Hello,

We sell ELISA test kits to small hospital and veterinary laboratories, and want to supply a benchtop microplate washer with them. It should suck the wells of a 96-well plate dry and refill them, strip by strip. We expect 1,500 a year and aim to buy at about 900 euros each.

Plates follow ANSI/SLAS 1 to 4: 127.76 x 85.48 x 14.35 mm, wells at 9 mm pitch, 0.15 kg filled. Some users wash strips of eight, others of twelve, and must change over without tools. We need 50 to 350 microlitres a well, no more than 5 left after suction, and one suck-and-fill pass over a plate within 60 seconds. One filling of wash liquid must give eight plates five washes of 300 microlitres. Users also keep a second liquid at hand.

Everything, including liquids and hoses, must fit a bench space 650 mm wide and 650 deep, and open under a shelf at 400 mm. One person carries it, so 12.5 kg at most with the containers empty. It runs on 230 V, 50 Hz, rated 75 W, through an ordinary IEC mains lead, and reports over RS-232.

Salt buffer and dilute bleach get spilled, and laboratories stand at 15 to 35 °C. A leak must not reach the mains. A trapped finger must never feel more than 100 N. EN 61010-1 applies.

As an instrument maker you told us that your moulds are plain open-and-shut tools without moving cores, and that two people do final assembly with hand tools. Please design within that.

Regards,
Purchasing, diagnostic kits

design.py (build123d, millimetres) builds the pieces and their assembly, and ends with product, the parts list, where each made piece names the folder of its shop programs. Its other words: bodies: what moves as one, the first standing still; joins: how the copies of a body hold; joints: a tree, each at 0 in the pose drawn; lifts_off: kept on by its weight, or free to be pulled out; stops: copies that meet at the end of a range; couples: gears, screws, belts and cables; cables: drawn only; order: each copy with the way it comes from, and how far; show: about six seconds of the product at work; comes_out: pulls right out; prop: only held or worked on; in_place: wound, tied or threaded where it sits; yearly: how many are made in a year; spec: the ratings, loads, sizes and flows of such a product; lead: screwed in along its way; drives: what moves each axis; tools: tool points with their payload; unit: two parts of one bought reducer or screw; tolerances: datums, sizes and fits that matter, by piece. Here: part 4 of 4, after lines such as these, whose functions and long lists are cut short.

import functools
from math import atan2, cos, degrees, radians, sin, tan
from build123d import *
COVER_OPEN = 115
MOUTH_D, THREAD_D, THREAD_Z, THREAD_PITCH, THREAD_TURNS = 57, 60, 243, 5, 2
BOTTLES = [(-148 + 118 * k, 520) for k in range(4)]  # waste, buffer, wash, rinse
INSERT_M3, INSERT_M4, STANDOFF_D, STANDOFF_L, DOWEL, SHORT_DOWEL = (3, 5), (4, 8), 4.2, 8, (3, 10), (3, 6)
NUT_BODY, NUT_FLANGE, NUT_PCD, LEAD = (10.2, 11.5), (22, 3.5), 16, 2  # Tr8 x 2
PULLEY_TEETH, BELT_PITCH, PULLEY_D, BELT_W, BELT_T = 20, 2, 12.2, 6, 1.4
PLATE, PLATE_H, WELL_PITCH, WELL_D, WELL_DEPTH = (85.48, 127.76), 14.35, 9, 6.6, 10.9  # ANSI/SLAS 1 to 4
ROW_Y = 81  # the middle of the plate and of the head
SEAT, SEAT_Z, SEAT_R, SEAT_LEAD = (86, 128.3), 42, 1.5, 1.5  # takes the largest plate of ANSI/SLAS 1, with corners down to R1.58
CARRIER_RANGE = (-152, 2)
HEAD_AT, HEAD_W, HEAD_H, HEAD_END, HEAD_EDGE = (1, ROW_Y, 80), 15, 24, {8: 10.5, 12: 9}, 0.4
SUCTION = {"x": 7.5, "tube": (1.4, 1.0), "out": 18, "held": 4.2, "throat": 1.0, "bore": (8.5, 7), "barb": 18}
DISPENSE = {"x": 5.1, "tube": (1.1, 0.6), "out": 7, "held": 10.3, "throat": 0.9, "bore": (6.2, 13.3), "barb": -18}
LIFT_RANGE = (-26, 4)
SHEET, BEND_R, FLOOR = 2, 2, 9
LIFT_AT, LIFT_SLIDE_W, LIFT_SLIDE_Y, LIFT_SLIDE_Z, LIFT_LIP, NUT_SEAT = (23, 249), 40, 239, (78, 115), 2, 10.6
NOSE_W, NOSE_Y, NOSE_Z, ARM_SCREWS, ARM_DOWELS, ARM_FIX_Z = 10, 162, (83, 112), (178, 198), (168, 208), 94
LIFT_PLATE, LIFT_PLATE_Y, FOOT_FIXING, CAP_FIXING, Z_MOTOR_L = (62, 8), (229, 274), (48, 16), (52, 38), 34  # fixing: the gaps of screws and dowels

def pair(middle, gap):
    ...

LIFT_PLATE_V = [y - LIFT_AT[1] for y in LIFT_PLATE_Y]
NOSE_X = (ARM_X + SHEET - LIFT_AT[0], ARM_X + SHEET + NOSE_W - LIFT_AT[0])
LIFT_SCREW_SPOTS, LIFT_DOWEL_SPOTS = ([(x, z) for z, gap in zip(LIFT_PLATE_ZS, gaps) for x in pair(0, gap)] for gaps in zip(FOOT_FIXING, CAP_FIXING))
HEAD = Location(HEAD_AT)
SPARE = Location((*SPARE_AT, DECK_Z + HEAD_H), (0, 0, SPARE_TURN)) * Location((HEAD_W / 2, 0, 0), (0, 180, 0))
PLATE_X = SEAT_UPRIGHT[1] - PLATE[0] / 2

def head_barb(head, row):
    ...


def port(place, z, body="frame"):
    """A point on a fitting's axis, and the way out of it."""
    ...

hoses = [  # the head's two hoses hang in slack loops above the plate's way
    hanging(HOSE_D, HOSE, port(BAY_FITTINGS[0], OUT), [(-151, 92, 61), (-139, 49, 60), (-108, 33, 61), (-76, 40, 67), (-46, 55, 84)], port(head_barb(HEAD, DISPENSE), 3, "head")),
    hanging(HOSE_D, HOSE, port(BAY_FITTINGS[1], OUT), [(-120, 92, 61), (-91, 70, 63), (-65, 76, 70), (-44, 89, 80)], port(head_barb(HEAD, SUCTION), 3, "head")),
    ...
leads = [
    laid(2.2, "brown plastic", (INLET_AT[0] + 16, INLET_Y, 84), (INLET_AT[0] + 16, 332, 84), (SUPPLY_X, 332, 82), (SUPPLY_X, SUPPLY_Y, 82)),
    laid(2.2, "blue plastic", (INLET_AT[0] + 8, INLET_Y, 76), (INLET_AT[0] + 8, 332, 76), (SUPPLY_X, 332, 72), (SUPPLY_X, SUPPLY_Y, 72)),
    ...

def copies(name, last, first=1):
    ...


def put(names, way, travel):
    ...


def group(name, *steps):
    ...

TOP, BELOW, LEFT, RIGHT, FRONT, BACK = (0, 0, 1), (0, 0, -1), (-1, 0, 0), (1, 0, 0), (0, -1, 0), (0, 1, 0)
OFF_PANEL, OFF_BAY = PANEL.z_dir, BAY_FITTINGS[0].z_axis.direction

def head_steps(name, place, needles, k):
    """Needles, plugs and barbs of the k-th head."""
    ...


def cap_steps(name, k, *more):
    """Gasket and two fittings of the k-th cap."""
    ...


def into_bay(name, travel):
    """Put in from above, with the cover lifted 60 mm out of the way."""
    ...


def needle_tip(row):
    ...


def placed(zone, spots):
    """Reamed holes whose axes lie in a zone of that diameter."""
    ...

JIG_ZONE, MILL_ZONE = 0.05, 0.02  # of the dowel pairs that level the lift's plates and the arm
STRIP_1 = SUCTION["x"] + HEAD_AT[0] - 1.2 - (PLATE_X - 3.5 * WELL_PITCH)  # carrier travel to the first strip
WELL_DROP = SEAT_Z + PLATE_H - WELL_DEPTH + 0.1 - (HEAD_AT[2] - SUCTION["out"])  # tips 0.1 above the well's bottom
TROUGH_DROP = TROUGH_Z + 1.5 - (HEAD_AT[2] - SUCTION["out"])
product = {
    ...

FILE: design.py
    "stops": [
        *[{"joint": "carrier", "at": at, "between": [name, f"Rod block-{k}"]} for k, name, at in zip((1, 2), ("Carrier slide-1", "Bushing keeper-1"), CARRIER_RANGE)],
        *[{"joint": "lift", "at": at, "between": ["Lift slide-1", name]} for name, at in zip(("Lift foot-1", "Lift cap-1"), LIFT_RANGE)],
        {"joint": "head", "at": 0, "between": ["Head 8-way-1", "Hanger-1"]},
        {"joint": "cover", "at": 0, "between": ["Cover-1", "Base tray-1"]},
        {"joint": "cover", "at": COVER_OPEN, "between": ["Cover-1", "Shell-1"]},
    ],
    "couples": [
        {"follows": "carrier rotor", "drive": "carrier", "ratio": 360 / (PULLEY_TEETH * BELT_PITCH), "between": ["Pulley-1", "Belt clamp-1"], "belt": "Belt-1"},
        {"follows": "idler", "drive": "carrier rotor", "between": ["Idler-1", "Pulley-1"], "belt": "Belt-1"},
        {"follows": "lift rotor", "drive": "lift", "ratio": -360 / LEAD, "between": ["Lead screw-1", "Lead nut-1"], "unit": True},
    ],
    "drives": [
        {"joint": "carrier", "by": ["Carrier motor-1", "Carrier rotor-1"], "rated": 25, "peak": 35, "speed": 100},
        {"joint": "lift", "by": ["Lift motor-1", "Lead screw-1"], "rated": 28, "peak": 79, "speed": 20},
    ],
    "tools": [
        {"on": "Carrier-1", "at": [PLATE_X, ROW_Y, SEAT_Z], "payload_kg": 0.15},
        {"on": "Head 8-way-1", "at": [HEAD_AT[0] + SUCTION["x"], ROW_Y, HEAD_AT[2] - SUCTION["out"]], "payload_kg": 0.05},
    ],
    "tolerances": {
        "Lift bracket": placed(JIG_ZONE, [(x, LIFT_PLATE_Y[1] + SHEET / 2, z) for x, z in LIFT_DOWEL_SPOTS]),
        "Head arm": placed(JIG_ZONE, [(SHEET / 2, y, ARM_FIX_Z) for y in ARM_DOWELS]),
        **{name: placed(MILL_ZONE, [(x, LIFT_PLATE_V[1] - DOWEL[0], LIFT_PLATE[1] / 2) for x in pair(0, gap)]) for name, (_, gap) in (("Lift foot", FOOT_FIXING), ("Lift cap", CAP_FIXING))},
        "Lift slide": placed(MILL_ZONE, [(NOSE_X[0] + DOWEL[0], y - LIFT_AT[1], ARM_FIX_Z) for y in ARM_DOWELS]),
    },
    "cables": hoses + leads,
    "order": [
        {"put": ["Chassis-1"]}, put([*copies("Board standoff", 8), *copies("Chassis nut", 16), "Chassis stud-1"], BELOW, 10), put(copies("Foot nut", 4) + copies("Bracket dowel", 4), TOP, 5),
        put(copies("Foot", 4), BELOW, 10), put(copies("Foot screw", 4), BELOW, 15), put("Earth tag-4", TOP, 10), put("Earth nut-3", TOP, 10),
        group("tray", "Base tray-1", put(copies("Tray insert", 8), BELOW, 12)), put("@tray", TOP, 20), put(copies("Tray screw", 8), BELOW, 12),
        group("carrier drive", "Carrier bracket-1", put(copies("Barrier nut", 2), BACK, 5),
              group("guide", "Carrier slide-1", put(["Carrier bushing-1", "Carrier bushing-3"], RIGHT, 55), put("Carrier bushing-2", RIGHT, 30), put("Bushing keeper-1", RIGHT, 5), put(copies("Keeper screw", 2), RIGHT, 10),
                    put(copies("Carrier rod", 2), RIGHT, 230), put("Rod block-1", LEFT, 15), put("Rod block-2", RIGHT, 15), put(copies("Block dowel", 4), BELOW, 12)),
              put("@guide", TOP, 60), put(copies("Block screw", 4), BELOW, 12), put(copies("Rod set screw", 4), TOP, 10),
              put(["Carrier motor-1", "Carrier rotor-1"], BACK, 30), put(copies("Carrier motor screw", 4), FRONT, 10), put("Pulley-1", FRONT, 20), put("Pulley set screw-1", TOP, 8),
              put("Idler spacer-1", FRONT, 10), put(["Idler-1", "Idler race-1"], FRONT, 15), put("Idler screw-1", FRONT, 30), put("Idler washer-1", BACK, 12), put("Idler nut-1", BACK, 12),
              {"put": ["Belt-1"], "in_place": "wound"},  # the endless belt is looped over both wheels and drawn taut by the idler
              put("Light barrier-1", TOP, 30), put(copies("Barrier screw", 2), FRONT, 10), put("Belt clamp-1", FRONT, 30), put(copies("Clamp screw", 2), TOP, 10)),
        put("@carrier drive", TOP, 90), put(copies("Bracket screw", 4), TOP, 10),
        group("lift drive", "Lift bracket-1", put(copies("Rail dowel", 2), BACK, 10),
              group("lift foot", "Lift foot-1", put(copies("Lift dowel", 2), BACK, 12), put(["Lift motor-1", "Lead screw-1"], BELOW, 90), put(copies("Lift motor screw", 4), TOP, 12), put(copies("Lift post", 2), BELOW, 10)),
              put("@lift foot", FRONT, 10), put(copies("Lift plate screw", 2), BACK, 15), put(["Lift rail-1", "Lift runner-1"], TOP, 85), put(copies("Rail screw", 3), BACK, 10),
              group("lift slide", "Lift slide-1", put(copies("Arm dowel", 2), LEFT, 12)), put("@lift slide", TOP, 60), put(copies("Runner screw", 4), FRONT, 30),
              put("Lead nut-1", TOP, 30), put(copies("Nut screw", 4), TOP, 15),
              group("lift cap", "Lift cap-1", put(copies("Lift dowel", 4, 3), BACK, 12)), put("@lift cap", FRONT, 50), put(copies("Lift plate screw", 4, 3), BACK, 15),
              group("arm", "Head arm-1", put(copies("Hanger", 2), LEFT, 8)), put("@arm", LEFT, 10), put(copies("Arm screw", 2), LEFT, 12),
              put("Lift flag-1", RIGHT, 10), put(copies("Flag screw", 2), RIGHT, 10), put("Light barrier-2", TOP, 10), put(copies("Barrier screw", 4, 3), FRONT, 10), put(copies("Cable clip", 6, 5), BACK, 30)),
        put("@lift drive", TOP, 70), put(copies("Bracket screw", 8, 5), TOP, 10), put(copies("Post screw", 2), BELOW, 10),
        put(copies("Rubber mount", 4), TOP, 10), put("Pump-1", TOP, 70), put(copies("Pump screw", 4), TOP, 12), put(["Silencer-1", "Exhaust elbow-1"], FRONT, 10),
        group("valve", "Valve bracket-1", put("Valve-1", RIGHT, 10), put(copies("Valve screw", 2), LEFT, 10), put("Hose clip-5", FRONT, 12), put("Hose clip-6", BACK, 12)),
        put("@valve", TOP, 100), put(copies("Bracket screw", 10, 9), TOP, 10),
        put("Power supply-1", TOP, 20), put(copies("Supply screw", 2), BELOW, 10), put(["Driver board-1", "Main board-1"], TOP, 20), put(copies("Board screw", 8), TOP, 10),
        group("rear", "Rear panel-1", put(copies("Flange nut", 4), TOP, 5), put(copies("Inlet nut", 2), FRONT, 5), put("Earth stud-1", BACK, 15),
              *[put(name, FRONT, 12) for name in ("Earth tag-1", "Earth nut-1", "Earth tag-2", "Earth tag-3", "Earth nut-2")],
              put([*copies("Bulkhead barb", 5, 3), "Trim valve-1", "Vacuum relief-1", "Mains inlet-1", "Serial socket-1", "Level socket-1"], BACK, 35), put([*copies("Panel nut", 7, 3), "Socket nut-1", *copies("Cable clip", 3)], FRONT, 22),
              put(copies("Inlet screw", 2) + copies("Jack post", 2), BACK, 10), put(copies("Jack nut", 2), FRONT, 10), put(copies("Hose clip", 4, 3), FRONT, 12)),
        put("@rear", TOP, 100), put(copies("Panel screw", 4), BELOW, 10),
        group("partition", "Partition-1", put(["Grommet-1", "Cable clip-4"], LEFT, 8)), put("@partition", TOP, 110), put(copies("Bracket screw", 12, 11), TOP, 10),
        group("carrier", "Carrier-1", put("Skid-1", TOP, 20), put("Skid lock screw-1", FRONT, 12), put(copies("Plate spring", 4), TOP, 10), put(copies("Spring screw", 4), TOP, 12)),
        put(copies("Carrier dowel", 2), TOP, 10), put("@carrier", TOP, 20), put(copies("Carrier screw", 2), TOP, 15),
        group("top", "Shell-1", put(copies("Shell insert", 4) + copies("Display insert", 4), BELOW, 12), put(copies("Buffer", 2), TOP, 20),
              group("film", "Overlay-1", put([*copies("Key pad", 8), "Display window-1"], -OFF_PANEL, 5), put("Key spacer-1", -OFF_PANEL, 5)), put("Key board-1", TOP, 10), put("@film", TOP, 10),
              group("display", "Display bracket-1", put(copies("Display standoff", 4), -OFF_PANEL, 10), put("Display-1", OFF_PANEL, 12), put(copies("Display screw", 4), OFF_PANEL, 10)),
              put("@display", BELOW, 110), put(copies("Display bracket screw", 4), BELOW, 10),
              put(copies("Bay washer", 2), OFF_BAY, 5), put(copies("Bulkhead barb", 2), OFF_BAY, 25), put(copies("Panel nut", 2), -OFF_BAY, 22), put(copies("Hose clip", 2), -OFF_BAY, 12),
              put("Cover-1", TOP, 110), put("Pivot pin-1", RIGHT, 30), put("Pivot pin-2", LEFT, 30)),
        put("@top", TOP, 110), put(copies("Shell screw", 4), BELOW, 100),  # hoses and leads are plugged in before the shell is down
        head_steps("Head 8-way", HEAD, (8, 1), 1), head_steps("Head 12-way", SPARE, (20, 9), 2),
        into_bay("Microplate-1", 20), into_bay("@Head 8-way", 30), into_bay("@Head 12-way", 30),
        put(copies("Bottle", 4), TOP, 10),
        cap_steps("Waste cap-1", 1, put("Drop tube-1", BELOW, 30), put("Sealing washer-7", BELOW, 40), put("Float switch-1", BELOW, 55), put("Panel nut-14", TOP, 15)),
        cap_steps("Ported cap-1", 2, put(copies("Drop tube", 3, 2), BELOW, 30), put("Air filter-1", BELOW, 12)),
        cap_steps("Ported cap-2", 3, put("Dip tube-1", BELOW, 30), put("Foot filter-1", BELOW, 12)), group("cap 4", "Plain cap-1", put("Cap gasket-4", BELOW, 40)),
        *[{"put": [f"@cap {k + 1}"], "path": [[0, 0, 4 * THREAD_PITCH], [0, 0, lift]], "lead": THREAD_PITCH, "at": [*BOTTLES[k], 0]} for k, lift in enumerate((70, 90, 270, 25))],
    ],
    "show": [
        {"move": {"cover": COVER_OPEN}, "seconds": 1},
        {"move": {"lift": TROUGH_DROP}, "seconds": 0.6}, {"move": {"lift": 0}, "seconds": 0.6},
        *[step for k in (0, 1, 7) for step in ({"move": {"carrier": STRIP_1 - WELL_PITCH * k}, "seconds": 0.3 if k == 1 else 0.6}, {"move": {"lift": WELL_DROP}, "seconds": 0.4}, {"move": {"lift": 0}, "seconds": 0.4})],
        {"move": {"carrier": 0}, "seconds": 1}, {"move": {"cover": 0}, "seconds": 0.8},
    ],
    "spec": {
        "grams": 10000, "volts": 230, "watts": 75,
        "mates": [["Carrier bracket-1", "NEMA 17"], ["Lift foot-1", "NEMA 17"]],
        "flows": [{"of": "water", "bar": 0.4, "bore": 0.5, "in": port(head_barb(HEAD, DISPENSE), 10)[1], "out": needle_tip(DISPENSE)},
                  {"of": "water", "bar": 0.6, "bore": 0.9, "in": needle_tip(SUCTION), "out": port(head_barb(HEAD, SUCTION), 10)[1]}],
        "work": [{"drive": "carrier", "by": "motor", "out": "carrier", "travel": 150, "newtons": 10, "rated": 25}, {"drive": "lift", "by": "motor", "out": "lift", "travel": 30, "newtons": 5, "rated": 28}],
    },
}
